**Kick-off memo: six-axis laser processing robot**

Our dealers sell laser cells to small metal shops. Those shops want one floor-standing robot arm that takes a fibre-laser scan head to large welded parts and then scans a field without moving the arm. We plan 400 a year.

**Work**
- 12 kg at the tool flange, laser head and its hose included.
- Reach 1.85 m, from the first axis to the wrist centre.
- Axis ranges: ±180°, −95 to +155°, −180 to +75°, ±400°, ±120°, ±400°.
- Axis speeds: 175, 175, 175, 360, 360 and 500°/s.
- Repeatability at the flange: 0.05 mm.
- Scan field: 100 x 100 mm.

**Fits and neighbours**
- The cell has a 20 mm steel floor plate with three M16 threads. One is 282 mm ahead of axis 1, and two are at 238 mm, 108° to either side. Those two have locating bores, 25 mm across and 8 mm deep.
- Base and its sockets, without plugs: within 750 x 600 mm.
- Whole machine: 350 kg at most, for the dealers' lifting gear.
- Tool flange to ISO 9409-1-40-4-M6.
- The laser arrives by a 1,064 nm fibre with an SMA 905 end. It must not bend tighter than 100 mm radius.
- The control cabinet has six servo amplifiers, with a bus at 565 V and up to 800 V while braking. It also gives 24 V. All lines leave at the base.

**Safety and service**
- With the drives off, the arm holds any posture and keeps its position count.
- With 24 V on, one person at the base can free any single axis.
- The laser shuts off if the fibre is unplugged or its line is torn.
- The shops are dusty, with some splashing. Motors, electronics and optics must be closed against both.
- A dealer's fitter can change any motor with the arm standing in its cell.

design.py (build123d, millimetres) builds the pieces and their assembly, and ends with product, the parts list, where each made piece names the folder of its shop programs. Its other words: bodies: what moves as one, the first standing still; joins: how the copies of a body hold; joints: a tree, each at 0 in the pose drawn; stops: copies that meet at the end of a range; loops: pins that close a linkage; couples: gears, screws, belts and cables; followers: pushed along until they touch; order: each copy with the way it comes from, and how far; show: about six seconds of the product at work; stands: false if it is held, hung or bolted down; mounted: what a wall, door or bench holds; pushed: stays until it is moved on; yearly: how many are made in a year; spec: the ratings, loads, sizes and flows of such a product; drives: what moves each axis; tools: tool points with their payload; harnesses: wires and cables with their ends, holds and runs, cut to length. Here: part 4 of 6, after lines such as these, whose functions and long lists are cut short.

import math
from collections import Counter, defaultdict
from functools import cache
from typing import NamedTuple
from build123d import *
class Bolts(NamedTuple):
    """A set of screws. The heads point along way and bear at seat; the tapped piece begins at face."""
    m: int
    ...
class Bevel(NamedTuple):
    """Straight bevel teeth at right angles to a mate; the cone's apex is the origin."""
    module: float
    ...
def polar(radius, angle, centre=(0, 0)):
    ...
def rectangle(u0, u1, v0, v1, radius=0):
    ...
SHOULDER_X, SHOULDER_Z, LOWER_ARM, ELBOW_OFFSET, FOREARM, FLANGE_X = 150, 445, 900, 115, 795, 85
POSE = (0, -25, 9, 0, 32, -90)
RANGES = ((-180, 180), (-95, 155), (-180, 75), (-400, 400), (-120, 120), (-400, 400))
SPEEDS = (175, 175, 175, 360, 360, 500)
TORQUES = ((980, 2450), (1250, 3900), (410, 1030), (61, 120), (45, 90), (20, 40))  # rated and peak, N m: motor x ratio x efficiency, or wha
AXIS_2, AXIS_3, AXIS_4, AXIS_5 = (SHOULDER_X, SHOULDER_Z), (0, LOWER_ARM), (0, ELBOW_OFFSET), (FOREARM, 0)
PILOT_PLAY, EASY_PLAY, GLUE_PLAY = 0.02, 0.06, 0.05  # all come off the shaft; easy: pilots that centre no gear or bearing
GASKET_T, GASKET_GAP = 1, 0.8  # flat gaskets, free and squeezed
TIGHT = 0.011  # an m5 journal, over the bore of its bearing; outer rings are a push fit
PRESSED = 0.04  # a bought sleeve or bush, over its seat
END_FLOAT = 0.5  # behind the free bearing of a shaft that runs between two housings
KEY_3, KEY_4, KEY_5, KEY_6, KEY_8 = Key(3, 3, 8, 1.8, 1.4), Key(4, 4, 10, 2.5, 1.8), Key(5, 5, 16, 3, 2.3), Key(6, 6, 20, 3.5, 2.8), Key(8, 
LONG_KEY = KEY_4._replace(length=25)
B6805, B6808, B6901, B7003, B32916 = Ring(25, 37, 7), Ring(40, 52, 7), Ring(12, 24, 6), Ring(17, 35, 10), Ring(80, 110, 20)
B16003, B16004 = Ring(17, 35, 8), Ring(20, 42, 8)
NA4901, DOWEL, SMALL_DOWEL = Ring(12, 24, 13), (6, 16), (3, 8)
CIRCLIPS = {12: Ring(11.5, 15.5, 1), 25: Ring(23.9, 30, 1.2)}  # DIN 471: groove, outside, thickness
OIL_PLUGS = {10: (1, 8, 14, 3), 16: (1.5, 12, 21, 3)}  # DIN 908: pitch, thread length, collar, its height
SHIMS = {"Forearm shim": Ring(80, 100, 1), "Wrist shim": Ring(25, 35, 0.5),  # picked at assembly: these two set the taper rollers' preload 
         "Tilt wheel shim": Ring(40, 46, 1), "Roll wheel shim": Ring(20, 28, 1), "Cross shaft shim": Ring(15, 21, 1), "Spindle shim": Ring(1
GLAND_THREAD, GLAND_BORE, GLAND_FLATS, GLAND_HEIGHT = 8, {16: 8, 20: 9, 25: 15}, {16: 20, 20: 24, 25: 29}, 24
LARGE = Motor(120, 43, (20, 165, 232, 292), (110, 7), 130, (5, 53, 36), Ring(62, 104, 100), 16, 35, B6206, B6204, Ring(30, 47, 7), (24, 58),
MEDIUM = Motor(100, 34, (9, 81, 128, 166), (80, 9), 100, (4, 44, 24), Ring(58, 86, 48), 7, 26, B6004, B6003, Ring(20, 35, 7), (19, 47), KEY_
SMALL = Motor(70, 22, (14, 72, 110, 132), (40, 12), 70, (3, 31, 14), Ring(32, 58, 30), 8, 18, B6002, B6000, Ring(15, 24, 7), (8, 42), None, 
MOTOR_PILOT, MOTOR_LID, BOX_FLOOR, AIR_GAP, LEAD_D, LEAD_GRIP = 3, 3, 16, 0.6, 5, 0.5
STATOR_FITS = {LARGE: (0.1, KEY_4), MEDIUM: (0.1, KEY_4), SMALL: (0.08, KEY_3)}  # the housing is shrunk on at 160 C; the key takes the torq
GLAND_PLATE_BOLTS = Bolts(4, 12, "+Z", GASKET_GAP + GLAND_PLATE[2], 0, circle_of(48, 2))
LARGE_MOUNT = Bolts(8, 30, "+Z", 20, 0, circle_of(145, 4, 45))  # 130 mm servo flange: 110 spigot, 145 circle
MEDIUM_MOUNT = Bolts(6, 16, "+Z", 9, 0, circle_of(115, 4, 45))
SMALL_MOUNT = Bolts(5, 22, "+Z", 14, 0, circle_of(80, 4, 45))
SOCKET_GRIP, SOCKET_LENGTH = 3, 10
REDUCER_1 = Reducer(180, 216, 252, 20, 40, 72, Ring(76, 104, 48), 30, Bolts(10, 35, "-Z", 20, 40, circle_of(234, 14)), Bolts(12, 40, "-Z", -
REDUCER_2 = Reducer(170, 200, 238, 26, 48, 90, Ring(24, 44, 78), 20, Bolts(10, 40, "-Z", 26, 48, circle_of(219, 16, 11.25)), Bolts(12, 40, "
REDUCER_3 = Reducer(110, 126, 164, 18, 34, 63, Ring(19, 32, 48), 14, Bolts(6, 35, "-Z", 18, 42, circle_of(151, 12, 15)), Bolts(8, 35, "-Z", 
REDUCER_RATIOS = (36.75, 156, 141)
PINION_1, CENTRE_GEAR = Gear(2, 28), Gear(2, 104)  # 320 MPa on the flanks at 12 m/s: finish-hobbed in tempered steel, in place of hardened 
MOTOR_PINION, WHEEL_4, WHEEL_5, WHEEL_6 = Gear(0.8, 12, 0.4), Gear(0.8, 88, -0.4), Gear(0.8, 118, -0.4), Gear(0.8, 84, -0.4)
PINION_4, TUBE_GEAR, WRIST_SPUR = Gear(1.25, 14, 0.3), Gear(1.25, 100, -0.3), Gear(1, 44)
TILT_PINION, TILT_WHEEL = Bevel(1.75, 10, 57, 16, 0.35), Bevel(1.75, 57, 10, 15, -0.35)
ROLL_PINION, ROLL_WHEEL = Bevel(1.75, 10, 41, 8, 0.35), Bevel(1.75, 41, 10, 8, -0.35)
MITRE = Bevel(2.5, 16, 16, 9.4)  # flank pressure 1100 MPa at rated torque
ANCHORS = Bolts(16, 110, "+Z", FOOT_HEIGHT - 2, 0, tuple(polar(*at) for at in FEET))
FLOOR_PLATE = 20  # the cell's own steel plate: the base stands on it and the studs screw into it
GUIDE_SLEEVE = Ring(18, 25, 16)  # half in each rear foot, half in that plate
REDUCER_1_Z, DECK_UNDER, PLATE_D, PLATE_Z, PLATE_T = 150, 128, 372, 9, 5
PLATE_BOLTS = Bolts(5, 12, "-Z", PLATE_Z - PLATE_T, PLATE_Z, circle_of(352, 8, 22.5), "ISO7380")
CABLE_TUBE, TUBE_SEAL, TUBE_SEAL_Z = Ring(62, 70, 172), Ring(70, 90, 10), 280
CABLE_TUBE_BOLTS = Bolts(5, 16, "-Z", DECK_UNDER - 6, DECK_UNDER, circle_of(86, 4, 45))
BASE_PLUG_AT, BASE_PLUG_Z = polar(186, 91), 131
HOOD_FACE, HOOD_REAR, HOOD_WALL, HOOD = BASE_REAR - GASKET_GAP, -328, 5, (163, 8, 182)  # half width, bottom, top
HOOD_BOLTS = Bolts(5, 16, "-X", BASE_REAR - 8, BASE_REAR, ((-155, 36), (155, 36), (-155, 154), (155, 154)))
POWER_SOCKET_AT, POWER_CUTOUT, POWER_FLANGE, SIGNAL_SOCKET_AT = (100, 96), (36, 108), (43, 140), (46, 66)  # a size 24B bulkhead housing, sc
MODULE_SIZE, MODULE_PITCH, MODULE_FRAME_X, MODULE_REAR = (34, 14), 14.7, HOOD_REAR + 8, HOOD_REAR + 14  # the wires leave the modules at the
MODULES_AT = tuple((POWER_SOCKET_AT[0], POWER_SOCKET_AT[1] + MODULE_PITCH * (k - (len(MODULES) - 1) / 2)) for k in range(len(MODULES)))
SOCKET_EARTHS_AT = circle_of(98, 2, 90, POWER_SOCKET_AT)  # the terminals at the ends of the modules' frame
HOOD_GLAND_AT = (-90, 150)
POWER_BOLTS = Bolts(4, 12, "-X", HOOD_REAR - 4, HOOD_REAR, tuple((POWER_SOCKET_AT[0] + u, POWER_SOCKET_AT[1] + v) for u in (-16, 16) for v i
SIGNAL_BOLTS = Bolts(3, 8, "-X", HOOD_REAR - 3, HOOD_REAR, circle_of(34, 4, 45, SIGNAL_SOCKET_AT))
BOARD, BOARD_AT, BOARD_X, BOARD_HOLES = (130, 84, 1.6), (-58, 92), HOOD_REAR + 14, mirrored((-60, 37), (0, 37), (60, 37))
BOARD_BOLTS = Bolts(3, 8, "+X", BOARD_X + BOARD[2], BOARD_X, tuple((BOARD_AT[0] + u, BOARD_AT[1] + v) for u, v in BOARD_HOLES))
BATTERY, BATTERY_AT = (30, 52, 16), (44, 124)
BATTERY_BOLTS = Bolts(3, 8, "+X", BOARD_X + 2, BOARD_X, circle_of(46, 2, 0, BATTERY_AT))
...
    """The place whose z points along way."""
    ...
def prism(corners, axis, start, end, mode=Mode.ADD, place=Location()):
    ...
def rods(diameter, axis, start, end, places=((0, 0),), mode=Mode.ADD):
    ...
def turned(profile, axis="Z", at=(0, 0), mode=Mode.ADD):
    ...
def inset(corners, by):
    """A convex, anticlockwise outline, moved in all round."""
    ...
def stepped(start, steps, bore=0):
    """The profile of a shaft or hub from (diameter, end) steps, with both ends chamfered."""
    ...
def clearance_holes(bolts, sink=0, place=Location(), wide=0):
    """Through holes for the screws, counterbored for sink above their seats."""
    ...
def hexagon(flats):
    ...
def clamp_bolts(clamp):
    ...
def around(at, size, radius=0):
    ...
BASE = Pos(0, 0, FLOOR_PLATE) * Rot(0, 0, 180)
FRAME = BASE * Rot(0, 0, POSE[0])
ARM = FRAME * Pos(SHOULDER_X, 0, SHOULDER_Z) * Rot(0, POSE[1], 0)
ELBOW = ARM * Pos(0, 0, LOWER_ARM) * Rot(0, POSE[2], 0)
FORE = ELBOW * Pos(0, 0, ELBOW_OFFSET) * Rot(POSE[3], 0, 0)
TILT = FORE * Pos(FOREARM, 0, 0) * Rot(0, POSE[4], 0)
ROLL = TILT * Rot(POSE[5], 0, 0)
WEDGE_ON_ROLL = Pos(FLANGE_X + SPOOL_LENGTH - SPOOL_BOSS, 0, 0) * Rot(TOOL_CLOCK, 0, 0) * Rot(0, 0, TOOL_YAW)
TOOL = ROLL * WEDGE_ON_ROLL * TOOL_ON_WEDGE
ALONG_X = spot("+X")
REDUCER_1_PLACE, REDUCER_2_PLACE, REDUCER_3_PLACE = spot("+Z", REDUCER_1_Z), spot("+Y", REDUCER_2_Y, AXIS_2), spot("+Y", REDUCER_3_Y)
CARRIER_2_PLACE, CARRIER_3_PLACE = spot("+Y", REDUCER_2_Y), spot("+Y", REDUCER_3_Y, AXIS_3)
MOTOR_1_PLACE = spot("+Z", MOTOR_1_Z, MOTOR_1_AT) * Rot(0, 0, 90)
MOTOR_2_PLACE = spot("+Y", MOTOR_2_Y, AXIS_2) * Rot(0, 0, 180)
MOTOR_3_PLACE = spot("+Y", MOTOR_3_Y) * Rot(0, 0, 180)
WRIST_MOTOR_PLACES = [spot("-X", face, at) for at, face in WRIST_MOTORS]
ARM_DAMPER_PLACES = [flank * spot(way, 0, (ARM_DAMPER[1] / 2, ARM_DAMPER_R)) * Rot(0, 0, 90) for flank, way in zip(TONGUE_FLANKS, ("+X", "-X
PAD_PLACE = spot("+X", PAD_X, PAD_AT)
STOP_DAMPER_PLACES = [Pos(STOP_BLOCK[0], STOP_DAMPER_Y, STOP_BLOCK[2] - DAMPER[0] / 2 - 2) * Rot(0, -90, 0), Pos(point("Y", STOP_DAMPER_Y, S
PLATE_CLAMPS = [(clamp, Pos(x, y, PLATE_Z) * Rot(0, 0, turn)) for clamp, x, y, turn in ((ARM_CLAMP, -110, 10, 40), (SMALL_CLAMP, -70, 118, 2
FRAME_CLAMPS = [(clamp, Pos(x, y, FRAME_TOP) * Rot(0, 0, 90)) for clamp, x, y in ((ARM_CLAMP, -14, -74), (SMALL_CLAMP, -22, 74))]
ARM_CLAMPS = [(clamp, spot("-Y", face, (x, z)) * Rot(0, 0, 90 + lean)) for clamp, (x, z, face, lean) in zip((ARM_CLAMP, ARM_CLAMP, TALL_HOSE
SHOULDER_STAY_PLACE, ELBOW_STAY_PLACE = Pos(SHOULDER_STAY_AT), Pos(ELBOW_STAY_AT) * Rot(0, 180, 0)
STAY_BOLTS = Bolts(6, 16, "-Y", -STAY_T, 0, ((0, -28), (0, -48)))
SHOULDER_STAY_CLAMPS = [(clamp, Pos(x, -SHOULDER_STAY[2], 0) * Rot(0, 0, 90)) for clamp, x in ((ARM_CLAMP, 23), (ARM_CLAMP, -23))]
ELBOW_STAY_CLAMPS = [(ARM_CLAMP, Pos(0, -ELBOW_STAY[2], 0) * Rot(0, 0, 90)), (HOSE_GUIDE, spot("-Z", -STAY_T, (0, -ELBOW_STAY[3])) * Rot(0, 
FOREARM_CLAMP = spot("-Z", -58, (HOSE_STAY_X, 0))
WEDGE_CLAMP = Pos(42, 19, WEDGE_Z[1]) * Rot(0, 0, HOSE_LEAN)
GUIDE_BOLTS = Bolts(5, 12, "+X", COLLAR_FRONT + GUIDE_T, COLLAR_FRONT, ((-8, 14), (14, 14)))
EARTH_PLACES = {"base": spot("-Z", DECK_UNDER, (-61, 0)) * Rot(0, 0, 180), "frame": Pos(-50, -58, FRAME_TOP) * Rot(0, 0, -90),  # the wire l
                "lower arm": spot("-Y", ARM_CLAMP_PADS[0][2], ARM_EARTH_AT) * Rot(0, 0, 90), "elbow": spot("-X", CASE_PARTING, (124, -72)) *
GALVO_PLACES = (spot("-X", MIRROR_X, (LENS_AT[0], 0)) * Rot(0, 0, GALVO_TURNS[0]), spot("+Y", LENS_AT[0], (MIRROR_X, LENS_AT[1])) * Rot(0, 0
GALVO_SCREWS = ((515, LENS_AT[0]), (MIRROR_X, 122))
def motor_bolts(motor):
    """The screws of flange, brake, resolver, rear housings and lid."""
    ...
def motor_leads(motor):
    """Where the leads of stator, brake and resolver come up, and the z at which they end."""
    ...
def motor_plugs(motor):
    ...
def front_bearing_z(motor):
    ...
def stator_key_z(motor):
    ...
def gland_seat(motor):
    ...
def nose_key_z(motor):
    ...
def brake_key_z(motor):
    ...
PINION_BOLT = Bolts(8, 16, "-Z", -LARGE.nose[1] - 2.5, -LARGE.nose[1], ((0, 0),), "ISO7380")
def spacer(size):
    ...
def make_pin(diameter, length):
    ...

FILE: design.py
def make_pivot_dowel():
    with BuildPart() as part:
        add(make_pin(PIVOT.outside + TIGHT, PIVOT.width))
        rods(PIVOT.bore, "Z", PIVOT.width - 12, PIVOT.width, mode=CUT)
    return part.part


def make_anchor_stud():
    with BuildPart() as part:
        turned(stepped(-ANCHORS.length, ((ANCHORS.m, 0),)))
    return part.part


def make_anchor_nut():
    with BuildPart() as part:
        prism(hexagon(24), "Z", 0, 14.8)
        rods(16, "Z", 0, 14.8, mode=CUT)
    return part.part


@cache
def make_washer(bore, outside, thickness):
    with BuildPart() as part:
        turned(rectangle(bore / 2, outside / 2, 0, thickness))
    return part.part


@cache
def make_circlip(diameter):
    with BuildPart() as part:
        add(make_washer(*CIRCLIPS[diameter]))
        prism(rectangle(-diameter, 0, -1.5, 1.5), "Z", 0, 2, CUT)
    return part.part


@cache
def make_key(key):
    with BuildPart() as part:
        with BuildSketch(Plane((0, 0, 0), x_dir=(0, 0, 1), z_dir=(1, 0, 0))):
            SlotOverall(key.length, key.width)
        extrude(amount=key.height)
    return part.part


@cache
def make_oil_plug(thread):
    _, length, collar, high = OIL_PLUGS[thread]
    with BuildPart() as part:
        turned(stepped(-length, ((thread, 0), (collar, high))))
        prism(hexagon(thread / 2), "Z", high - thread / 2, high, CUT)
    return part.part


@cache
def make_gland(thread):
    flats = GLAND_FLATS[thread]
    with BuildPart() as part:
        turned(((0, -GLAND_THREAD), (thread / 2, -GLAND_THREAD), (thread / 2, 12), (flats / 2 - 0.5, 12), (flats / 2 - 0.5, GLAND_HEIGHT, 4), (0, GLAND_HEIGHT)))
        prism(hexagon(flats), "Z", 0, 5)
        prism(hexagon(flats), "Z", 9, 18)
        rods(GLAND_BORE[thread], "Z", -GLAND_THREAD, GLAND_HEIGHT, mode=CUT)
    return part.part


def make_gland_nut(thread):
    with BuildPart() as part:
        prism(hexagon(GLAND_FLATS[thread] + 2), "Z", 0, 5)
        rods(thread, "Z", 0, 5, mode=CUT)
    return part.part


@cache
def make_clamp(clamp):
    half = clamp.pitch / 2 + 6
    with BuildPart() as part:
        prism(rectangle(-clamp.width / 2, clamp.width / 2, -half, half, 4), "Z", 0, clamp.top)
        if clamp.top < clamp.height:
            rods(clamp.bore + 8, "X", -clamp.width / 2, clamp.width / 2, [(0, clamp.height)])
        rods(clamp.bore, "X", -clamp.width, clamp.width, [(0, clamp.height)], CUT)
        clearance_holes(clamp_bolts(clamp))
    return part.part


def make_power_socket():
    (y, z), (wide, high) = POWER_SOCKET_AT, POWER_CUTOUT
    plan = rectangle(y - wide / 2, y + wide / 2, z - high / 2, z + high / 2, 6)
    with BuildPart() as part:
        prism(around(POWER_SOCKET_AT, POWER_FLANGE, 5), "X", POWER_BOLTS.seat, HOOD_REAR)
        prism(inset(plan, -3), "X", HOOD_REAR - 29, HOOD_REAR)
        prism(inset(plan, 1), "X", HOOD_REAR, MODULE_FRAME_X)
        prism(plan, "X", HOOD_REAR - 29, HOOD_REAR - 14, CUT)
        for at in MODULES_AT:
            prism(around(at, MODULE_SIZE, 1), "X", HOOD_REAR - 24, MODULE_REAR)
        rods(7, "X", MODULE_FRAME_X, MODULE_REAR, SOCKET_EARTHS_AT)
        clearance_holes(POWER_BOLTS)
    return part.part


def make_signal_socket():
    y, z = SIGNAL_SOCKET_AT
    with BuildPart() as part:
        prism(rectangle(y - 16, y + 16, z - 16, z + 16, 4), "X", SIGNAL_BOLTS.seat, HOOD_REAR)
        rods(22.8, "X", HOOD_REAR - 24, HOOD_REAR + 14, [SIGNAL_SOCKET_AT])
        rods(19, "X", HOOD_REAR - 24, HOOD_REAR - 10, [SIGNAL_SOCKET_AT], CUT)
        clearance_holes(SIGNAL_BOLTS)
    return part.part


def make_battery():
    (y, z), (wide, high, deep) = BATTERY_AT, BATTERY
    with BuildPart() as part:
        prism(rectangle(y - wide / 2, y + wide / 2, z - high / 2, z + high / 2, 4), "X", BOARD_X, BOARD_X + deep)
        prism(rectangle(y - 27, y + 27, z - 5, z + 5, 3), "X", BOARD_X, BATTERY_BOLTS.seat)
        clearance_holes(BATTERY_BOLTS)
    return part.part


def make_release_button():
    thread, _, length, depth = BUTTON
    with BuildPart() as part:
        turned(stepped(-depth, ((thread - 2, -length), (thread, 0), (thread + 2, 2), (thread - 3, GUARD[2] - 1))))
    return part.part


def make_guide_sleeve():
    return spacer(GUIDE_SLEEVE._replace(outside=GUIDE_SLEEVE.outside + PRESSED))


def make_cable_bush(size, collar):
    (bore, outside, length), (rim, high) = size, collar
    with BuildPart() as part:
        turned(((bore / 2, -length, 2), ((outside + PRESSED) / 2, -length, 1), ((outside + PRESSED) / 2, 0), (rim / 2, 0), (rim / 2, high, 1.5), (bore / 2, high, 9)))
    return part.part


def make_collimator():
    with BuildPart() as part:
        turned(stepped(-4, ((22, 0), (COLLIMATOR.outside - PILOT_PLAY, COLLIMATOR.width))))
        rods(16, "Z", COLLIMATOR.width - 6, COLLIMATOR.width, mode=CUT)
    return part.part


def make_cable_strap():
    r, y, z = BEAM_TUBE.outside / 2, RIBBON_Y + 3, RIBBON_Z + 23
    slope = math.degrees(math.atan2(z, y - 6) - math.asin(r / math.hypot(y - 6, z)))
    inside = ((-r, -r, r), (12, -r, r), (y, RIBBON_Z - 25, 2), (y, z, 2), (y - 6, z, 2), (-r, r * math.tan(math.radians(45 - slope / 2)), r - 0.1))
    with BuildPart() as part:
        prism(inset(inside, -1.5), "X", STRAP_X - 8, STRAP_X + 8)
        prism(inside, "X", STRAP_X - 8, STRAP_X + 8, CUT)
    return part.part


def make_slot_grommet():
    slot, (outside, inside) = around((RIBBON_Y, RIBBON_Z), RIBBON_SLOT, 4), (HEAD_X[0], HEAD_X[0] + HEAD_WALL)
    with BuildPart() as part:
        prism(slot, "X", outside, inside)
        for start in (outside - GROMMET_LIP, inside):
            prism(inset(slot, -GROMMET_LIP), "X", start, start + GROMMET_LIP)
        prism(around((RIBBON_Y, RIBBON_Z), RIBBON, 2), "X", outside - GROMMET_LIP, inside + GROMMET_LIP, CUT)
    return part.part


def make_fold_mirror():
    with BuildPart() as part:
        turned(stepped(-16, ((MIRROR_D - PILOT_PLAY, FOLD_Z[1]), (MIRROR_FLANGE, MIRROR_BOLTS.seat))), at=(MIRROR_X, 0))
        prism(((MIRROR_X - 20, -20), (MIRROR_X + 20, 20), (MIRROR_X - 20, 20)), "Z", -16, 14, CUT)
        clearance_holes(MIRROR_BOLTS)
        rods(SMALL_DOWEL[0], "Z", FOLD_Z[1], MIRROR_BOLTS.seat, [MIRROR_DOWEL], CUT)
    return part.part


def make_galvo():
    with BuildPart() as part:
        turned(stepped(GALVO_GAP, ((GALVO.outside - PILOT_PLAY, GALVO_GAP + GALVO.width),)))
        rods(GALVO.bore + 0.1, "Z", GALVO_GAP, GALVO_GAP + 30, mode=CUT)
    return part.part


def make_galvo_mirror():
    wide, long, thick = SCAN_MIRROR
    with BuildPart() as part:
        rods(GALVO.bore, "Z", long / 2, GALVO_GAP + 29.9)
        prism(rectangle(-wide / 2, wide / 2, -long / 2, long / 2 + SCAN_MIRROR_HELD, 3), "Y", -thick, 0)
    return part.part


def make_scanner_driver():
    with BuildPart() as part:
        prism(rectangle(496, 556, 102, 156, 2), "Z", DRIVER_BOLTS.seat - 1.6, DRIVER_BOLTS.seat)
        prism(DRIVER_SPREADER, "Z", GALVO_TOP, DRIVER_BOLTS.seat)
        prism(rectangle(513, 543, 121, 144), "Z", DRIVER_BOLTS.seat, DRIVER_BOLTS.seat + 14)
        prism(rectangle(508, 548, 146, 155), "Z", DRIVER_BOLTS.seat, DRIVER_BOLTS.seat + 12)
        prism(rectangle(DRIVER_PLUG[0] - 12, DRIVER_PLUG[0] + 12, DRIVER_PLUG[1], DRIVER_PLUG[1] + 10), "Z", DRIVER_BOLTS.seat, DRIVER_BOLTS.seat + 12)
        clearance_holes(DRIVER_BOLTS)
    return part.part


def make_lens():
    with BuildPart() as part:
        turned(((0, 12), (30, 12), (34, 9), (LENS_THREAD / 2, 9), (LENS_THREAD / 2, 17), (45, 17), (45, 42, 1), (39, 42), (38, 36), (20, 39, 60), (0, 39)))
    return part.part


# ================================================================ copies, joins and the order of assembly
places, bodies, joins, joints, couples, loops, drives, screw_kinds, terminals = defaultdict(list), defaultdict(list), [], [], [], [], [], {}, {}


def way_of(place, way):
    return tuple((place * Pos(WAYS.get(way, way))).position - place.position)


def at_of(place, *at):
    return tuple((place * Pos(*at or (0, 0, 0))).position)


def copy(piece, body, place, join=None, to=None):
    """One more copy of a piece, on a body; returns its name."""
    places[piece].append(place)
    name = f"{piece}-{len(places[piece])}"
    bodies[body].append(name)
    if join:
        joins.append([name, to, join])
    return name


def step(names, place, way, travel=60):
    return {"put": [names] if isinstance(names, str) else names, "from": way_of(place, way), "travel": travel}

def fit(piece, body, place, way="+Z", travel=60, join=None, to=None):
    return step(copy(piece, body, place, join, to), place, way, travel)


def aside(name, steps):
    return {"group": name, "steps": [{"put": steps[0]["put"]}, *steps[1:]]}


def group(name, steps, place, way, travel):
    """Steps that are done aside, and the step that brings the result in."""
    return [aside(name, steps), step("@" + name, place, way, travel)]


def last(piece):
    return f"{piece}-{len(places[piece])}"


def screws(bolts, body, place, sunk=0):
    piece = f"{ {'ISO4762': 'Screw', 'ISO7380': 'Button screw', 'ISO4026': 'Set screw'}[bolts.standard]} M{bolts.m}x{bolts.length}"
    screw_kinds[piece] = bolts
    return step([copy(piece, body, place * spot(bolts.way, bolts.seat, at)) for at in bolts.points], place, bolts.way, bolts.length + 10 + sunk)


def screws_from_the_side(bolts, body, place, back, across):
    """Screws that are laid in from outside, in front of their holes."""
    return [{"put": [name], "path": [way_of(place, tuple(Vector(WAYS[bolts.way]) * back)), way_of(place, tuple(point(bolts.way, 0, [2 * a * b for a, b in zip(at, across)])))]}
            for name, at in zip(screws(bolts, body, place)["put"], bolts.points)]


def bearing(number, place, way, housing, shaft, travel=40):
    """housing: the body of the outer ring; shaft: the body and the copy that the inner ring is pressed on."""
    return step([copy(f"Bearing {number} outer ring", housing, place), copy(f"Bearing {number} inner ring", shaft[0], place, "press", shaft[1])], place, way, travel)


def o_ring(bore, body, place, travel=70):
    """place: the mouth of the seat, with z pointing out of it."""
    return fit(f"O-ring {bore}", body, place, "-Z", travel)


def rubber(piece, body, place):
    return [fit(piece, body, place, travel=20), fit("Damper bush", body, place, travel=20), screws(DAMPER_BOLT, body, place)]


def earth_screw(body, place):
    fitted = screws(EARTH_BOLT, body, place * EARTH_PLACES[body])
    terminals[body] = fitted["put"][0]
    return fitted


def key(size, body, shaft_place, diameter, middle):
    return fit(f"Key {size.width}x{size.length}", body, shaft_place * Pos(diameter / 2 - size.in_shaft, 0, middle), "+X", 10)


def hinge(name, on, moves, place, way="+Z", **more):
    joints.append({"name": name, "type": "hinge", "on": on, "moves": moves, "at": at_of(place), "axis": way_of(place, way), **more})


def meshed(gear, place, mate, mate_place, contact):
    """Turns a gear's place so that its teeth stand in its mate's gaps; also gives its turns for one of the mate."""
    here, there = ((p.inverse() * Pos(contact)).position for p in (place, mate_place))
    side = math.copysign(1, Vector(way_of(place, (-here.Y, here.X, 0))).dot(Vector(way_of(mate_place, (-there.Y, there.X, 0)))))
    teeth_past = math.degrees(math.atan2(there.Y, there.X)) * mate.teeth / 360
    return place * Rot(0, 0, math.degrees(math.atan2(here.Y, here.X)) - (side * teeth_past + 0.5) % 1 * 360 / gear.teeth), side * mate.teeth / gear.teeth


def geared(name, on, gear, place, mate, mate_place, drive, between, middle=0, teeth_on=0):
    """A shaft on a hinge of its own that follows its mate; returns its place. teeth_on: times the wrist so that its spurs slide past each other as it goes on."""
    if isinstance(gear, Bevel):
        contact = place.position + Vector(way_of(place, "+Z")) * mate.teeth + Vector(way_of(mate_place, "+Z")) * gear.teeth
    else:
        contact = (place.position + mate_place.position) / 2
    place, ratio = meshed(gear, place, mate, mate_place, contact)
    place *= Rot(0, 0, 360 * teeth_on / gear.teeth)
    hinge(name, on, name, place * Pos(0, 0, middle))
    couples.append({"follows": name, "drive": drive, "ratio": ratio, "between": between})
    return place


def keyed(name, on, to, place, radius, middle):
    """A gear that meshes on one link, and is keyed to what turns on the next: it makes the turns of both."""
    hinge(name, on, name, place * Pos(0, 0, middle))
    loops.append({"between": [to, name], "at": at_of(place, radius, 0, middle), "axis": way_of(place, "+Z")})


CLAMP_NAMES = {ARM_CLAMP: "Harness clamp", SMALL_CLAMP: "Small harness clamp", HOSE_CLAMP: "Hose clamp", TALL_HOSE_CLAMP: "Tall hose clamp", HOSE_GUIDE: "Hose guide"}


def clamps(which, body, place):
    return [s for clamp, at in which for s in (fit(CLAMP_NAMES[clamp], body, place * at, travel=20), screws(clamp_bolts(clamp), body, place * at))]


def motor_steps(axis, motor, body, place, spin):
    """One motor, from its flange to its resolver; spin is the place of what turns."""
    size, rotor = {LARGE: "Large", MEDIUM: "Medium", SMALL: "Small"}[motor], f"rotor {axis}"
    front, rear = {LARGE: (6206, 6204), MEDIUM: (6004, 6003), SMALL: (6002, 6000)}[motor]
    flange_bolts, brake_bolts, resolver_bolts, ties, _ = motor_bolts(motor)
    long = motor.seams[3] + 70
    shaft = copy(f"{size} motor shaft", rotor, spin)
    armature = [step(shaft, place, "+Z"),  # both bearings are pressed on while the shaft stands on the anvil; their outer rings then push into the housings
                bearing(front, spin * Pos(0, 0, front_bearing_z(motor)), "-Z", body, (rotor, shaft), 90),
                fit(f"{size} rotor", rotor, spin, "+Z", long, "glue", shaft),
                bearing(rear, spin * Pos(0, 0, motor.seams[1] - MOTOR_PILOT), "+Z", body, (rotor, shaft), 120)]
    steps = [fit(f"{size} motor flange", body, place),
             fit(f"{size} motor seal", body, place * spot("-Z", motor.seal.width - motor.spigot[1]), "+Z", 50, "press", last(f"{size} motor flange")),
             *group(f"armature {axis}", armature, place, "+Z", 100),
             fit(f"{size} stator housing", body, place, "+Z", long),
             screws(flange_bolts, body, place),
             *group(f"stator {axis}", [fit(f"{size} stator", body, place, join="press", to=last(f"{size} stator housing")),
                                       key(STATOR_FITS[motor][1], body, place, motor.stator.outside, stator_key_z(motor))], place, "+Z", long),
             fit(f"{size} wave washer", body, place * Pos(0, 0, motor.seams[1] - MOTOR_PILOT + motor.rear.width), "+Z", 120),
             key(motor.brake_key, rotor, spin, motor.brake.bore, brake_key_z(motor)),
             fit(f"{size} brake housing", body, place, "+Z", 120),
             step([copy(f"{size} brake", body, place), copy(f"{size} brake disc", rotor, spin)], place, "+Z", 100),
             screws(brake_bolts, body, place),
             fit(f"{size} resolver box", body, place),
             step([copy(f"{size} resolver", body, place), copy(f"{size} resolver rotor", rotor, spin, "press", shaft)], place, "+Z", 70),
             screws(resolver_bolts, body, place)]
    if motor.gland:
        steps += [screws(ties, body, place), key(motor.key, rotor, spin, motor.nose[0], nose_key_z(motor))]
    else:
        steps += [fit(f"{size} lid gasket", body, place), fit(f"{size} motor lid", body, place), screws(ties, body, place)]
    spots, top = motor_leads(motor)
    for (unit, plug), at in zip(motor_plugs(motor).items(), spots):
        steps.append(fit(f"{'Angled' if motor.gland else 'Straight'} socket {plug}", body, place * Pos(*at, top - SOCKET_GRIP), "+Z", 50, "crimp", last(f"{size} {unit}")))
        terminals[f"{unit} {axis}"] = steps[-1]["put"][0]
    steps.append(o_ring(motor.spigot[0], body, place))
    rated, peak = TORQUES[axis - 1]
    drives.append({"joint": f"axis {axis}", "by": [last(f"{size} stator"), last(f"{size} rotor")], "rated": rated, "peak": peak, "speed": SPEEDS[axis - 1], "brake": True,
                   **({"with": f"axis {axis - 1}"} if axis > 4 else {})})
    return steps


def gland_plate(name, place):
    port = place * gland_seat(LARGE)
    plate = [fit("Gland plate", "frame", port), fit("Gland M20", "frame", port * Pos(0, 0, GLAND_PLATE_BOLTS.seat), travel=20), fit("Gland nut M20", "frame", port * spot("-Z", GASKET_GAP))]
    return [fit("Gland gasket", "frame", port, travel=10), *group(name, plate, port, "+Z", 20), screws(GLAND_PLATE_BOLTS, "frame", port)]


def reducer(axis, case, carrier, gear, sign):
    """case, carrier and input gear: (body, place)."""
    names = [copy(f"Reducer {axis} {part}", *where) for part, where in (("case", case), ("carrier", carrier), ("input", gear))]
    hinge(gear[0], case[0], gear[0], gear[1] * Pos(0, 0, 50))
    couples.append({"follows": gear[0], "drive": f"axis {axis}", "ratio": sign * REDUCER_RATIOS[axis - 1], "between": names[:0:-1], "unit": True})
    return step(names, case[1], "-Z", 100)


def dowels(body, place, way, start, points, to, piece="Dowel"):
    return step([copy(piece, body, place * spot(way, start, at), "press", to) for at in points], place, way, 20)


def diamond_dowel(body, place, way, start, at, to, pilot=(0, 0)):
    """It clocks what a pilot or a round dowel locates: its lands stand square to the line between the two."""
    here, there = ((place * spot(way, start, p)).position for p in (at, pilot))
    return step(copy("Diamond dowel", body, Plane(here, x_dir=here - there, z_dir=way_of(place, way)).location, "press", to), place, way, 20)


def dowel_pair(body, place, way, start, points, to):
    return [dowels(body, place, way, start, points[:1], to), diamond_dowel(body, place, way, start, points[1], to, points[0])]


LINKS = ("base", "frame", "lower arm", "elbow", "forearm", "wrist", "tool")
for k, (place, way) in enumerate(((FRAME * Pos(0, 0, 190), "+Z"), (ARM * Pos(0, -120, 0), "+Y"), (ELBOW * Pos(0, -80, 0), "+Y"), (FORE * Pos(180, 0, 0), "+X"), (TILT, "+Y"), (ROLL * Pos(45, 0, 0), "+X"))):
    hinge(f"axis {k + 1}", LINKS[k], LINKS[k + 1], place, way, range=[end - POSE[k] for end in RANGES[k]])
for joint in joints[3:]:  # the wrist's trains pass each other's joints; the controller keeps the other axes where they are
    joint["after"] = {other["name"]: 0 for other in joints if other is not joint}
hinge("stop pin", "frame", "stop pin", FRAME * Pos(PIN_X, 0, PIN_PIVOT), "+X", range=[-PIN_SWING, PIN_SWING], holds_by="load")


def base_and_frame():
    steps = [{"put": [copy("Base", "base", BASE)]}]
    one, two, motor_1, motor_2 = (FRAME * p for p in (REDUCER_1_PLACE, REDUCER_2_PLACE, MOTOR_1_PLACE, MOTOR_2_PLACE))
    gearbox = [reducer(1, ("frame", one), ("base", BASE * REDUCER_1_PLACE), ("centre gear", one), 1), fit("Centre gear", "centre gear", one), screws(CENTRE_GEAR_BOLTS, "centre gear", one),
               o_ring(REDUCER_1.pilot, "frame", one * spot("-Z", REDUCER_1.flange_to))]
    frame = [fit("Turning frame", "frame", FRAME),
             fit("Cable tube seal", "frame", FRAME * spot("-Z", TUBE_SEAL_Z + TUBE_SEAL.width), "+Z", 130, "press", "Turning frame-1"),
             *group("gearbox 1", gearbox, FRAME, "-Z", 100), screws(REDUCER_1.case_bolts, "frame", one),
             fit("Stop pin", "stop pin", FRAME * Pos(PIN_X, 0, 0), "-Z"),
             fit("Pivot dowel", "frame", FRAME * spot("+X", PIN_X - PIVOT.width / 2, (0, PIN_PIVOT)), "+Z", 80, "press", "Turning frame-1")]
    tube = [fit("Cable tube", "base", BASE), o_ring(CABLE_TUBE.outside, "base", BASE * spot("-Z", DECK_UNDER), 180)]
    steps += [*group("frame", frame, BASE, "+Z", 100), screws(REDUCER_1.carrier_bolts, "base", BASE * REDUCER_1_PLACE),
              *group("tube", tube, BASE, "-Z", 320), screws(CABLE_TUBE_BOLTS, "base", BASE), earth_screw("base", BASE), earth_screw("frame", FRAME),
              fit("Tube bush", "base", BASE * spot("-Z", CABLE_TUBE_BOLTS.seat), "+Z", 30, "press", "Cable tube-1"),
              fit("Cable bush", "frame", FRAME * Pos(0, 0, FRAME_TOP), "+Z", 20, "press", "Turning frame-1"), screws(NECK_BOSS, "frame", FRAME)]
    steps += [*clamps(FRAME_CLAMPS, "frame", FRAME),
              fit("Shoulder stay", "frame", FRAME * SHOULDER_STAY_PLACE, "-Y"), screws(STAY_BOLTS, "frame", FRAME * SHOULDER_STAY_PLACE),
              *clamps(SHOULDER_STAY_CLAMPS, "frame", FRAME * SHOULDER_STAY_PLACE),
              fit(f"O-ring {REDUCER_2.pilot}", "frame", two * spot("-Z", REDUCER_2.flange_to)),
              reducer(2, ("frame", two), ("lower arm", ARM * CARRIER_2_PLACE), ("rotor 2", two * Rot(0, 0, 180)), 1), screws(REDUCER_2.case_bolts, "frame", two)]
    spin = geared("rotor 1", "frame", PINION_1, motor_1, CENTRE_GEAR, one, "centre gear", ["Axis 1 pinion-1", "Centre gear-1"])
    pinion = [fit("Axis 1 pinion", "rotor 1", spin, "-Z"), fit("Pinion washer", "rotor 1", spin * Pos(0, 0, PINION_BOLT.seat), "-Z"), screws(PINION_BOLT, "rotor 1", spin)]
    steps += [*group("motor 1", motor_steps(1, LARGE, "frame", motor_1, spin) + pinion, motor_1, "+Z", 100), screws(LARGE_MOUNT, "frame", motor_1),
              *group("motor 2", motor_steps(2, LARGE, "frame", motor_2, motor_2), motor_2, "+Z", 150), screws(LARGE_MOUNT, "frame", motor_2),
              *gland_plate("gland plate 1", motor_1), *gland_plate("gland plate 2", motor_2),
              step([copy(kind, "frame", FRAME * spot("+Y", face, at)) for kind, (_, at, face, _) in zip(FRAME_PLUG_KINDS, FRAME_PLUGS)], FRAME, "+Y", 30)]
    return steps


def lower_arm():
    return [fit("Lower arm", "lower arm", ARM, "-Y", 120), screws(REDUCER_2.carrier_bolts, "lower arm", ARM * CARRIER_2_PLACE),
            *(s for place in ARM_DAMPER_PLACES for s in rubber("Arm damper", "lower arm", ARM * place)),
            *rubber("Arm pad", "lower arm", ARM * PAD_PLACE), earth_screw("lower arm", ARM), *clamps(ARM_CLAMPS, "lower arm", ARM),
            step([copy("Oil plug M10", "lower arm", ARM * spot("-Y", face, at)) for points, face, _ in ARM_PLUGS for at in points], ARM, "-Y", 80)]


# The wrist's gear trains, from the joints back to the motors.
TUBE_SPIN, FLANGE_SPIN, TILT_WHEEL_SPIN = FORE * ALONG_X, ROLL * ALONG_X, TILT * spot("+Y", SIDE_Y)
COUNTER_SPIN = geared("countershaft", "elbow", PINION_4, ELBOW * spot("+X", 0, COUNTERSHAFT_AT), TUBE_GEAR, TUBE_SPIN, "axis 4", ["Countershaft-1", "Tube gear-1"], 100)
TILT_PINION_SPIN = geared("tilt pinion", "forearm", TILT_PINION, FORE * spot("-X", FOREARM, (SIDE_Y, 0)), TILT_WHEEL, TILT_WHEEL_SPIN, "axis 5", ["Tilt pinion-1", "Tilt wheel-1"], 100)
LEFT_SPUR = TILT_PINION_SPIN * spot("-Z", FOREARM - SPUR_5_X)
OUTER_SPIN = geared("outer shaft", "forearm", WRIST_SPUR, TUBE_SPIN, WRIST_SPUR, TILT_PINION_SPIN, "tilt pinion", ["Outer spur-1", "Tilt spur-1"], 300)
MITRE_SPIN = geared("mitre gear", "wrist", MITRE, TILT * spot("-Y"), MITRE, FLANGE_SPIN, "axis 6", ["Mitre gear-1", "Mitre gear-2"], 30, teeth_on=5)
CROSS_SPIN = MITRE_SPIN * Pos(0, 0, SIDE_Y)
ROLL_PINION_SPIN = geared("roll pinion", "forearm", ROLL_PINION, FORE * spot("-X", FOREARM, (-SIDE_Y, 0)), ROLL_WHEEL, CROSS_SPIN, "cross shaft", ["Roll pinion-1", "Roll wheel-1"], 100, teeth_on=4)
RIGHT_SPUR = ROLL_PINION_SPIN * spot("-Z", FOREARM - SPUR_6_X)
INNER_SPIN = geared("inner shaft", "forearm", WRIST_SPUR, TUBE_SPIN, WRIST_SPUR, ROLL_PINION_SPIN, "roll pinion", ["Wrist spur-1", "Wrist spur-2"], 300)
keyed("cross shaft", "forearm", "mitre gear", MITRE_SPIN, MITRE_FLATS / math.sqrt(3), MITRE_BACK - 4)
keyed("axis 5 wheel", "elbow", "outer shaft", OUTER_SPIN, 12.5, GEAR_PLANE_2 + 10)
keyed("axis 6 wheel", "elbow", "inner shaft", INNER_SPIN, 6, CASE_FLOOR + 6)


def upper_arm():
    tube, outer, inner, counter = ("forearm", "Forearm tube-1"), ("outer shaft", "Outer shaft-1"), ("inner shaft", "Inner shaft-1"), ("countershaft", "Countershaft-1")
    up = lambda place, z: place * Pos(0, 0, z)
    countershaft = [fit("Countershaft", "countershaft", COUNTER_SPIN), bearing(6901, up(COUNTER_SPIN, CASE_FRONT), "+Z", "elbow", counter),
                    key(LONG_KEY, "countershaft", COUNTER_SPIN, 12, CASE_FLOOR + LONG_HUB / 2), fit("Axis 4 wheel", "countershaft", COUNTER_SPIN, "-Z"),
                    bearing(6901, up(COUNTER_SPIN, CASE_FLOOR - B6901.width), "-Z", "elbow", counter)]
    into_mesh = [way_of(ELBOW, (-B6901.width - END_FLOAT, 0, 0)), way_of(ELBOW, (0, 0, 100))]  # down on to the tube gear, then forward into the collar
    forearm = [fit("Collar", "elbow", ELBOW),
               bearing(32916, up(TUBE_SPIN, TUBE_BEARINGS[1]), "+Z", "elbow", tube),
               fit("Forearm seal", "elbow", TUBE_SPIN * spot("-Z", FOREARM_SEAL_X + FOREARM_SEAL.width), "-Z", 30, "press", "Collar-1"),
               fit("Forearm tube", "forearm", FORE, "+X", 140),
               bearing(32916, up(TUBE_SPIN, TUBE_BEARINGS[0]), "-Z", "elbow", tube),
               fit("Forearm shim", "forearm", up(TUBE_SPIN, CASE_FRONT - SHIMS["Forearm shim"].width), "-Z"),
               fit("Tube gear", "forearm", TUBE_SPIN, "-Z"), screws(TUBE_GEAR_BOLTS, "forearm", TUBE_SPIN),
               fit("Outer shaft seal", "forearm", TUBE_SPIN * spot("-Z", OUTER_BODY[0]), "+Z", 40, "press", "Tube gear-1"),
               bearing(6805, up(TUBE_SPIN, GEAR_PLANE_3), "-Z", "forearm", outer),
               fit("Outer shaft", "outer shaft", OUTER_SPIN, "+Z", 560),
               fit("Outer shaft seal", "forearm", up(TUBE_SPIN, OUTER_BODY[1]), "+Z", 50, "press", "Forearm tube-1"),
               bearing(6805, up(TUBE_SPIN, WRIST_JOINT - B6805.width), "+Z", "forearm", outer),
               key(KEY_4, "outer shaft", OUTER_SPIN, 25, GEAR_PLANE_2 + 10), fit("Axis 5 wheel", "axis 5 wheel", OUTER_SPIN, "-Z"),
               fit("Circlip 25", "outer shaft", up(OUTER_SPIN, GEAR_PLANE_2 - CIRCLIPS[25].width), "-Z", 10),
               key(KEY_4, "outer shaft", OUTER_SPIN, 25, WRIST_JOINT + 7), fit("Outer spur", "outer shaft", OUTER_SPIN),
               fit("Circlip 25", "outer shaft", up(OUTER_SPIN, SPUR_5_X + SPUR_WIDTH), "+Z", 10),
               fit("Inner shaft", "inner shaft", INNER_SPIN, "+Z", 600),
               fit("Inner shaft seal", "outer shaft", OUTER_SPIN * spot("-Z", GEAR_PLANE_2), "+Z", 40, "press", "Outer shaft-1"),
               key(KEY_4, "inner shaft", INNER_SPIN, 12, CASE_FLOOR + 6), fit("Axis 6 wheel", "axis 6 wheel", INNER_SPIN, "-Z"),
               key(KEY_4, "inner shaft", INNER_SPIN, 12, SPUR_6_X + 7), fit("Wrist spur", "inner shaft", up(INNER_SPIN, SPUR_6_X)),
               bearing(6901, up(TUBE_SPIN, CASE_FLOOR - B6901.width), "-Z", "elbow", inner),
               bearing(6901, up(TUBE_SPIN, SPUR_FLOOR), "+Z", "forearm", inner),
               aside("countershaft", countershaft), {"put": ["@countershaft"], "path": into_mesh}]
    steps = [fit("Elbow housing", "elbow", ELBOW), *dowel_pair("elbow", ELBOW, "+X", CASE_FRONT - 9, COLLAR_DOWELS, "Elbow housing-1"),
             *group("forearm", forearm, ELBOW, "+X", 100), screws(COLLAR_BOLTS, "elbow", ELBOW, 35)]
    three, motor_3 = ELBOW * REDUCER_3_PLACE, ELBOW * MOTOR_3_PLACE
    gearbox = [fit("Reducer cup", "elbow", motor_3), fit(f"O-ring {REDUCER_3.pilot}", "elbow", three * spot("-Z", REDUCER_3.flange_to)),
               reducer(3, ("elbow", three), ("lower arm", ARM * CARRIER_3_PLACE), ("rotor 3", three * Rot(0, 0, 180)), -1)]
    steps += [*group("gearbox 3", gearbox, ELBOW, "-Y", 80), screws(REDUCER_3.case_bolts, "elbow", three), earth_screw("elbow", ELBOW),
              *group("motor 3", motor_steps(3, MEDIUM, "elbow", motor_3, motor_3), ELBOW, "+Y", 240), screws(MEDIUM_MOUNT, "elbow", motor_3),
              fit("Gland M16", "elbow", motor_3 * gland_seat(MEDIUM))]
    mates = ((WHEEL_4, COUNTER_SPIN, "countershaft"), (WHEEL_5, OUTER_SPIN, "axis 5 wheel"), (WHEEL_6, INNER_SPIN, "axis 6 wheel"))
    for axis, at, mate in zip((4, 5, 6), WRIST_MOTOR_PLACES, mates):
        spin = geared(f"rotor {axis}", "elbow", MOTOR_PINION, ELBOW * at, *mate, [f"Small motor shaft-{axis - 3}", f"Axis {axis} wheel-1"])
        steps += [*group(f"motor {axis}", motor_steps(axis, SMALL, "elbow", ELBOW * at, spin), ELBOW, "-X", 200), screws(SMALL_MOUNT, "elbow", ELBOW * at)]
    stay_place, entry = ELBOW * ELBOW_STAY_PLACE, [fit("Entry plate", "elbow", ELBOW)]
    for thread, at in ENTRY_GLANDS.items():
        entry += [fit(f"Gland M{thread}", "elbow", ELBOW * spot("+X", ENTRY_BOLTS.seat, at)), fit(f"Gland nut M{thread}", "elbow", ELBOW * spot("-X", APRON_FRONT + GASKET_GAP, at))]
    steps += [step([copy("Oil plug M10", "elbow", ELBOW * spot("+Y", CASE_PLUG_Y, at)) for at in CASE_PLUGS], ELBOW, "+Y", 20),
              fit("Stop block", "elbow", ELBOW, "-Y"), screws(STOP_BOLTS, "elbow", ELBOW, 30), *(s for place in STOP_DAMPER_PLACES for s in rubber("Damper", "elbow", ELBOW * place)),
              fit("Entry gasket", "elbow", ELBOW, "+X", 20), *group("entry", entry, ELBOW, "+X", 30), screws(ENTRY_BOLTS, "elbow", ELBOW), *clamps([(HOSE_GUIDE, FOREARM_CLAMP)], "forearm", FORE),
              fit("Cable guard", "elbow", ELBOW, "+X", 20), screws(GUIDE_BOLTS, "elbow", ELBOW),
              fit("Elbow stay", "elbow", stay_place, "-Y"), screws(STAY_BOLTS, "elbow", stay_place), *clamps(ELBOW_STAY_CLAMPS, "elbow", stay_place),
              *group("wrist", wrist(), FORE, "+X", 80), *screws_from_the_side(WRIST_BOLTS, "forearm", FORE, 123, (0, 1))]
    return [*group("upper arm", steps, ELBOW, "+Y", 12), screws(REDUCER_3.carrier_bolts, "lower arm", ARM * CARRIER_3_PLACE)]

def wrist():
    fork, flange, cross = "forearm", ("tool", "Tool flange-1"), ("cross shaft", "Roll wheel-1")
    left, right, nose = FORE * spot("+Y", 0, AXIS_5), FORE * spot("-Y", 0, AXIS_5), TILT * ALONG_X
    up = lambda place, z: place * Pos(0, 0, z)
    steps = [fit("Wrist housing", "forearm", FORE), *dowel_pair("forearm", FORE, "-X", WRIST_JOINT + 7, WRIST_DOWELS, "Wrist housing-1")]
    for piece, spin, side in (("Tilt pinion", TILT_PINION_SPIN, 1), ("Roll pinion", ROLL_PINION_SPIN, -1)):
        body, bore = piece.lower(), FORE * spot("+X", 0, (side * SIDE_Y, 0))
        shaft = [fit(piece, body, spin), bearing("NA4901", up(bore, SIDE_BEARING_X), "-Z", fork, (body, piece + "-1"), 130),
                 fit("Inner spacer", body, up(bore, SPUR_FLOOR + B6901.width), "-Z", 130), fit("Outer spacer", "forearm", up(bore, SPUR_FLOOR + B6901.width), "-Z", 130),
                 bearing(6901, up(bore, SPUR_FLOOR), "-Z", fork, (body, piece + "-1"))]
        steps += group(body, shaft, FORE, "-X", 170)
    steps += [step([copy("Keeper washer", "forearm", FORE * spot("-X", SPUR_FLOOR, at)) for at in KEEPER_BOLTS.points], FORE, "-X"),
              screws(KEEPER_BOLTS, "forearm", FORE)]
    for body, spin, gear, spur, size, spur_x in (("tilt pinion", TILT_PINION_SPIN, "Tilt spur", LEFT_SPUR, LONG_KEY, SPUR_5_X), ("roll pinion", ROLL_PINION_SPIN, "Wrist spur", RIGHT_SPUR, KEY_4, SPUR_6_X)):
        keyed_in = key(size, body, spin, 12, FOREARM - (spur_x + SPUR_FLOOR) / 2)
        steps += [{"put": keyed_in["put"], "path": [way_of(spin, (3, 0, 0)), way_of(FORE, (-40, 0, 0))]},
                  fit(gear, body, spur, "-Z"), fit("Circlip 12", body, up(spur, -CIRCLIPS[12].width), "-Z", 40)]
    tilt = [fit("Tilt housing", "wrist", TILT), bearing(6002, up(right, MITRE_SEAT), "+Z", "wrist", cross)]
    wheel = [fit("Roll wheel", "cross shaft", CROSS_SPIN), fit("Roll wheel shim", "cross shaft", up(right, RIGHT_FLOOR), "-Z"),
             bearing(16004, up(right, RIGHT_SEAT), "-Z", fork, cross), fit("Seal sleeve", "cross shaft", up(right, TILT_BOSS[1]), "-Z")]
    pinned = [fit("Tilt wheel", "wrist", TILT_WHEEL_SPIN), dowels("wrist", TILT_WHEEL_SPIN, "-Z", TILT_WHEEL_BOLTS.face + TILT_DOWEL[1] / 2, TILT_DOWELS, "Tilt wheel-1", "Tilt dowel"),
              fit("Tilt wheel shim", "wrist", up(left, LEFT_FLOOR), "-Z"), bearing(6808, up(left, LEFT_SEAT), "-Z", fork, ("wrist", "Tilt wheel-1"))]
    through_the_front = [way_of(TILT, (0, 16, 0)), way_of(TILT, (90, 0, 0))]
    steps += [fit("Tilt seal", "forearm", up(left, LEFT_SEAT - SEAL_GAP - TILT_SEAL.width), "+Z", 50, "press", "Wrist housing-1"),
              fit("Cross shaft seal", "forearm", up(right, RIGHT_SEAT - SEAL_GAP - CROSS_SEAL.width), "+Z", 50, "press", "Wrist housing-1"),
              *group("tilt", tilt, FORE, "+X", 120), *group("cross shaft", wheel, FORE, "-Y", 70),
              {"put": [copy("Cross shaft shim", "cross shaft", up(right, MITRE_BACK))], "path": through_the_front},
              {"put": [copy("Mitre gear", "mitre gear", MITRE_SPIN)], "path": through_the_front},
              fit("Mitre washer", "cross shaft", up(MITRE_SPIN, MITRE_BOLT.seat), "-Z", 90), screws(MITRE_BOLT, "cross shaft", MITRE_SPIN, 70),
              *group("tilt wheel", pinned, TILT_WHEEL_SPIN, "+Z", 50), screws(TILT_WHEEL_BOLTS, "wrist", TILT_WHEEL_SPIN)]
    dowelled = [fit("Tool flange", "tool", FLANGE_SPIN), dowels("tool", FLANGE_SPIN, "+Z", FLANGE_X - 9, [TOOL_DOWEL], "Tool flange-1")]
    spindle = [fit("Wrist nose", "wrist", nose), bearing(7003, up(nose, SPINDLE_BEARING), "+Z", "wrist", flange),
               fit("Flange seal", "wrist", nose * spot("-Z", NOSE_FRONT), "-Z", 20, "press", "Wrist nose-1"), *group("flange", dowelled, FLANGE_SPIN, "+Z", 80),
               fit("Spindle spacer", "tool", up(FLANGE_SPIN, MITRE_SEAT + B7003.width), "-Z"), bearing(7003, up(nose, MITRE_SEAT), "-Z", "wrist", flange),
               fit("Spindle shim", "tool", up(FLANGE_SPIN, MITRE_BACK), "-Z"),
               fit("Mitre gear", "tool", FLANGE_SPIN, "-Z"), fit("Mitre washer", "tool", up(FLANGE_SPIN, MITRE_BOLT.seat), "-Z"), screws(MITRE_BOLT, "tool", FLANGE_SPIN)]
    for side, shaft in ((left, ("wrist", "Tilt wheel-1")), (right, cross)):
        steps += [bearing(16003, up(side, COVER_BEARING_Y), "+Z", fork, shaft), fit("Wrist shim", fork, up(side, COVER_BEARING_Y + B16003.width))]
    return steps + [*group("spindle", spindle, TILT, "+X", 80), screws(NOSE_BOLTS, "wrist", nose),
                    *(fit("Oil plug M10", "wrist", TILT * spot(way, side * TILT_R, GREASE_PLUG_AT), travel=20) for way, side in (("+Z", 1), ("-Z", -1))),
                    fit("Left wrist cover", "forearm", FORE, "+Y"), screws(LEFT_COVER_BOLTS, "forearm", FORE),
                    fit("Right wrist cover", "forearm", FORE, "-Y"), screws(RIGHT_COVER_BOLTS, "forearm", FORE),
                    *(fit("Oil plug M10", "forearm", FORE * spot("+Y", y, at)) for y, at in ((WRIST_PLUG_Y, WRIST_PLUG_AT), (CHEEK_FACE + COVER_T - PLUG_SPOT[1], COVER_PLUG_AT)))]


def laser_tool():
    wedge, lens, half = ROLL * WEDGE_ON_ROLL, TOOL * spot("+X", HEAD_X[1], LENS_AT), DOWEL[1] / 2
    scanner = [fit("Galvo block", "tool", TOOL)]
    for name, place, at, axis in zip(("mirror x", "mirror y"), GALVO_PLACES, GALVO_SCREWS, (0, LENS_AT[1])):
        pair = [copy("Galvanometer", "tool", TOOL * place), copy("Scan mirror", name, TOOL * place)]
        scanner += [step(pair, TOOL * place, "+Z", 70), screws(Bolts(5, 6, "+Z", axis + (GALVO.outside - PILOT_PLAY) / 2 + 6, 0, (at,), "ISO4026"), "tool", TOOL)]
        hinge(name, "tool", name, TOOL * place * Pos(0, 0, GALVO_GAP + 10), range=[-10, 10])  # a field of 110 x 110 mm
        drives.append({"joint": name, "by": pair, "rated": 0.02, "peak": 0.1, "speed": 2000})
    scanner += [fit("Scanner driver", "tool", TOOL), screws(DRIVER_BOLTS, "tool", TOOL), fit("Head floor", "tool", TOOL, "-Z"), screws(GALVO_BLOCK_BOLTS, "tool", TOOL)]
    grip = Bolts(6, 16, "-Y", -(COLLIMATOR.outside - PILOT_PLAY) / 2 - 16, 0, COLLIMATOR_SCREWS, "ISO4026")
    # Each piece gets its dowels at the press, before it goes on the wrist
    spool = [fit("Tool spool", "tool", FLANGE_SPIN), diamond_dowel("tool", FLANGE_SPIN, "+Z", WEDGE_BOLTS.face - half, SPOOL_DOWEL, "Tool spool-1")]
    block = [fit("Angle block", "tool", wedge), *dowel_pair("tool", TOOL, "+X", WEDGE_FRONT - half, RAIL_DOWELS, "Angle block-1")]
    rail = [fit("Tool rail", "tool", TOOL), *dowel_pair("tool", TOOL, "+Z", RAIL_Z[1] - half, BLOCK_DOWELS, "Tool rail-1")]
    fold = [fit("Fold block", "tool", TOOL), *dowel_pair("tool", TOOL, "+Y", HEAD_Y[0] + HEAD_BACK - DOWEL[1], HEAD_DOWELS, "Fold block-1"),
            fit("Small dowel", "tool", TOOL * spot("+Z", FOLD_Z[1] - SMALL_DOWEL[1] / 2, MIRROR_DOWEL), "+Z", 20, "press", "Fold block-1")]
    return [*group("spool", spool, FLANGE_SPIN, "+Z", 60), screws(TOOL_BOLTS, "tool", FLANGE_SPIN),
            *group("angle block", block, ROLL, "+X", 60), screws(WEDGE_BOLTS, "tool", FLANGE_SPIN), *clamps([(HOSE_CLAMP, WEDGE_CLAMP)], "tool", wedge),
            *group("rail", rail, TOOL, "+X", 60), screws(RAIL_BOLTS, "tool", TOOL),
            fit("Clamp block", "tool", TOOL), screws(BLOCK_BOLTS, "tool", TOOL),
            fit("Collimator", "tool", TOOL * spot("+X", COLLIMATOR_X), travel=120), screws(grip, "tool", TOOL),
            fit("Beam tube", "tool", TOOL * ALONG_X, travel=90), *screws_from_the_side(BEAM_BOLTS[0], "tool", TOOL, 20, (1, 0)),
            *group("fold block", fold, TOOL, "+X", 60), screws(BEAM_BOLTS[1], "tool", TOOL),
            fit("Fold mirror", "tool", TOOL), screws(MIRROR_BOLTS, "tool", TOOL),
            fit("Head case", "tool", TOOL, "+Y"), screws(HEAD_MOUNT_BOLTS, "tool", TOOL), fit("Slot grommet", "tool", TOOL, "-X", 12),
            *group("scanner", scanner, TOOL, "-Z", 100), screws(HEAD_BOLTS[0], "tool", TOOL),
            fit("Lens ring", "tool", lens), screws(LENS_RING_BOLTS, "tool", lens), fit("Lens", "tool", lens)]


def base_electrics():
    hood = [fit("Connector hood", "base", BASE),
            fit("Power socket", "base", BASE, "-X"), screws(POWER_BOLTS, "base", BASE), fit("Signal socket", "base", BASE, "-X"), screws(SIGNAL_BOLTS, "base", BASE),
            fit("Gland M25", "base", BASE * spot("-X", HOOD_REAR, HOOD_GLAND_AT)),
            fit("Measuring board", "base", BASE * spot("+X", BOARD_X, BOARD_AT), travel=80), screws(BOARD_BOLTS, "base", BASE),
            fit("Battery", "base", BASE, "+X", 80), screws(BATTERY_BOLTS, "base", BASE)]
    plate = [fit("Bottom plate", "base", BASE), *clamps(PLATE_CLAMPS, "base", BASE)]
    return [step([copy("Brake release button", "base", BASE * spot("+Z", BUTTON_Z, at)) for at in BUTTONS], BASE, "+Z", 40), fit("Button guard", "base", BASE), screws(GUARD_BOLTS, "base", BASE),
            fit("Black plug", "base", BASE * spot("+Z", BASE_PLUG_Z, BASE_PLUG_AT), travel=20),
            *group("bottom plate", plate, BASE, "-Z", 60), screws(PLATE_BOLTS, "base", BASE),
            fit("Hood gasket", "base", BASE, "-X", 20), *group("hood", hood, BASE, "-X", 60), screws(HOOD_BOLTS, "base", BASE)]


def closing():
    steps = []
    for size, motor, body, place in (("Large", LARGE, "frame", FRAME * MOTOR_1_PLACE), ("Large", LARGE, "frame", FRAME * MOTOR_2_PLACE), ("Medium", MEDIUM, "elbow", ELBOW * MOTOR_3_PLACE)):
        steps += [fit(f"{size} lid gasket", body, place), fit(f"{size} motor lid", body, place), screws(motor_bolts(motor)[4], body, place)]
    cover = [fit("Rear cover", "elbow", ELBOW), fit("Cover seal", "elbow", ELBOW, "+X", 200, "glue", "Rear cover-1")]
    steps += [*group("rear cover", cover, ELBOW, "-X", 260), *(screws(bolts, "elbow", ELBOW) for bolts in (*COVER_BOLTS, EAR_BOLT)),
              *screws_from_the_side(SIDE_BOLT, "elbow", ELBOW, SIDE_BOLT.length + 0.5, (1, 0)),
              {"put": [copy("Cable strap", "tool", TOOL, "tie", "Beam tube-1")], "in_place": "tied"},
              fit("Clamp lid", "tool", TOOL, "+Y"), screws(BLOCK_LID_BOLTS, "tool", TOOL), fit("Head gasket", "tool", TOOL), fit("Head lid", "tool", TOOL), screws(HEAD_BOLTS[1], "tool", TOOL),
              step([copy("Guide sleeve", "base", BASE * spot("+Z", -GUIDE_SLEEVE.width / 2, at), "press", "Base-1") for at in ANCHORS.points[1:]], BASE, "-Z", 10)]
    for piece, z in (("Anchor stud", ANCHORS.length - FLOOR_PLATE), ("Anchor washer", ANCHORS.seat), ("Anchor nut", ANCHORS.seat + 3)):
        steps.append(step([copy(piece, "base", BASE * spot("+Z", z, at)) for at in ANCHORS.points], BASE, "+Z", 100))
    return steps


order = base_and_frame() + lower_arm() + upper_arm() + laser_tool() + base_electrics() + closing()


# ================================================================ wiring
# Rails, all from the cabinets:
#   motor phases, 3 x 400 V from the six servo amplifiers, whose DC bus stands at 565 V and at up to 800 V while braking:
#     7.5 A (24 A peak) for axes 1 and 2, 3 A for axis 3, 1.3 A for axes 4 to 6; the Power socket's 830 V modules, Arm harness
#   brakes, 24 V 3 A from the controller's brake contactor; a module of their own in the Power socket, Arm harness. Each brake is fed through its own changeover button,
#     which, held down, switches that brake alone to the controller's release supply (24 V, fused at 4 A)
#   logic, 24 V 0.2 A; Signal socket, Signal link. The Measuring board makes 12 V and 3.3 V; with the controller off, the 7.2 V battery feeds the resolvers in bursts
#   scanner, +15 and -15 V 2 A from the laser's desk; Process hose, which also carries the XY2-100 pairs to the Scanner driver,
#     the fibre, and the interlock loop that shuts the laser when the fibre is unplugged or the hose is torn or burnt through
# Each resolver goes to its own socket of the Measuring board, each galvanometer to the Scanner driver.
# The stop buttons are on the cabinets; they open the contactors ahead of the amplifiers and the brakes.
def hold(name, place, at=(0, 0, 0), along="+X"):
    return {"by": name, "at": at_of(place, *at), "along": way_of(place, along)}


def place_of(name):
    piece, number = name.rsplit("-", 1)
    return places[piece][int(number) - 1]


def in_clamp(clamp, number):
    name = f"{CLAMP_NAMES[clamp]}-{number}"
    return hold(name, place_of(name), (0, 0, clamp.height))


def on_bottom_plate(clamp, number):
    """These clamps are closed while the plate is still off the base."""
    closed = in_clamp(clamp, number)
    return {**closed, "after": closed["by"]}


def in_gland(name):
    return hold(name, place_of(name), (0, 0, (GLAND_HEIGHT - GLAND_THREAD) / 2), "+Z")


def end(on, by, place, at, out, row, **more):
    return {"on": on, "by": by, "at": at_of(place, *at), "out": way_of(place, out), "row": way_of(place, row), **more}


def led(place, *points):
    return [at_of(place, *p) for p in points]


def through(guide):
    return led(place_of(guide), *((x, 0, HOSE_GUIDE.height) for x in (-2 * HOSE_GUIDE.width, 0, 2 * HOSE_GUIDE.width)))


def covered(cover, *via):
    return {"via": list(via), "cover": cover}


def robot_wire(gauge, colour):
    """Phases and brake wires share their sleeves, so all are insulated for the highest voltage, and slide on each other."""
    return f"{gauge} PTFE flex 600 V {colour}"


def coil(radius, end):
    """A loose turn round axis 1 on the bottom plate, which rises into the tube from the bearing end; it opens and closes as the frame turns."""
    rise = ((0.8 * radius, end - 45, 40), (0.45 * radius, end - 85, 65), (15, end - 110, 130))
    return led(BASE, *((*polar(r, bearing), z) for r, bearing, z in (*((radius, bearing, 25) for bearing in range(80, end - 1, -40)), *rise)))


def board_plug(number):
    return {"board": "Measuring board-1", "ref": f"J{number}", "keyed": "a numbered sleeve on each lead", "fitted_in_place": number < 7}


def module_end(module, at):
    (y, z), (along, across) = at, module.pitch
    contacts = [(MODULE_REAR, y + along * (k - (count - 1) / 2), z + across * (row - (len(module.rows) - 1) / 2)) for row, count in enumerate(module.rows) for k in range(count)]
    return end("Power socket-1", "spring", BASE, (MODULE_REAR, y, z), "+X", "+Y", pins={str(k): contact for k, contact in enumerate(led(BASE, *contacts), 1)}, amps=module.amps)
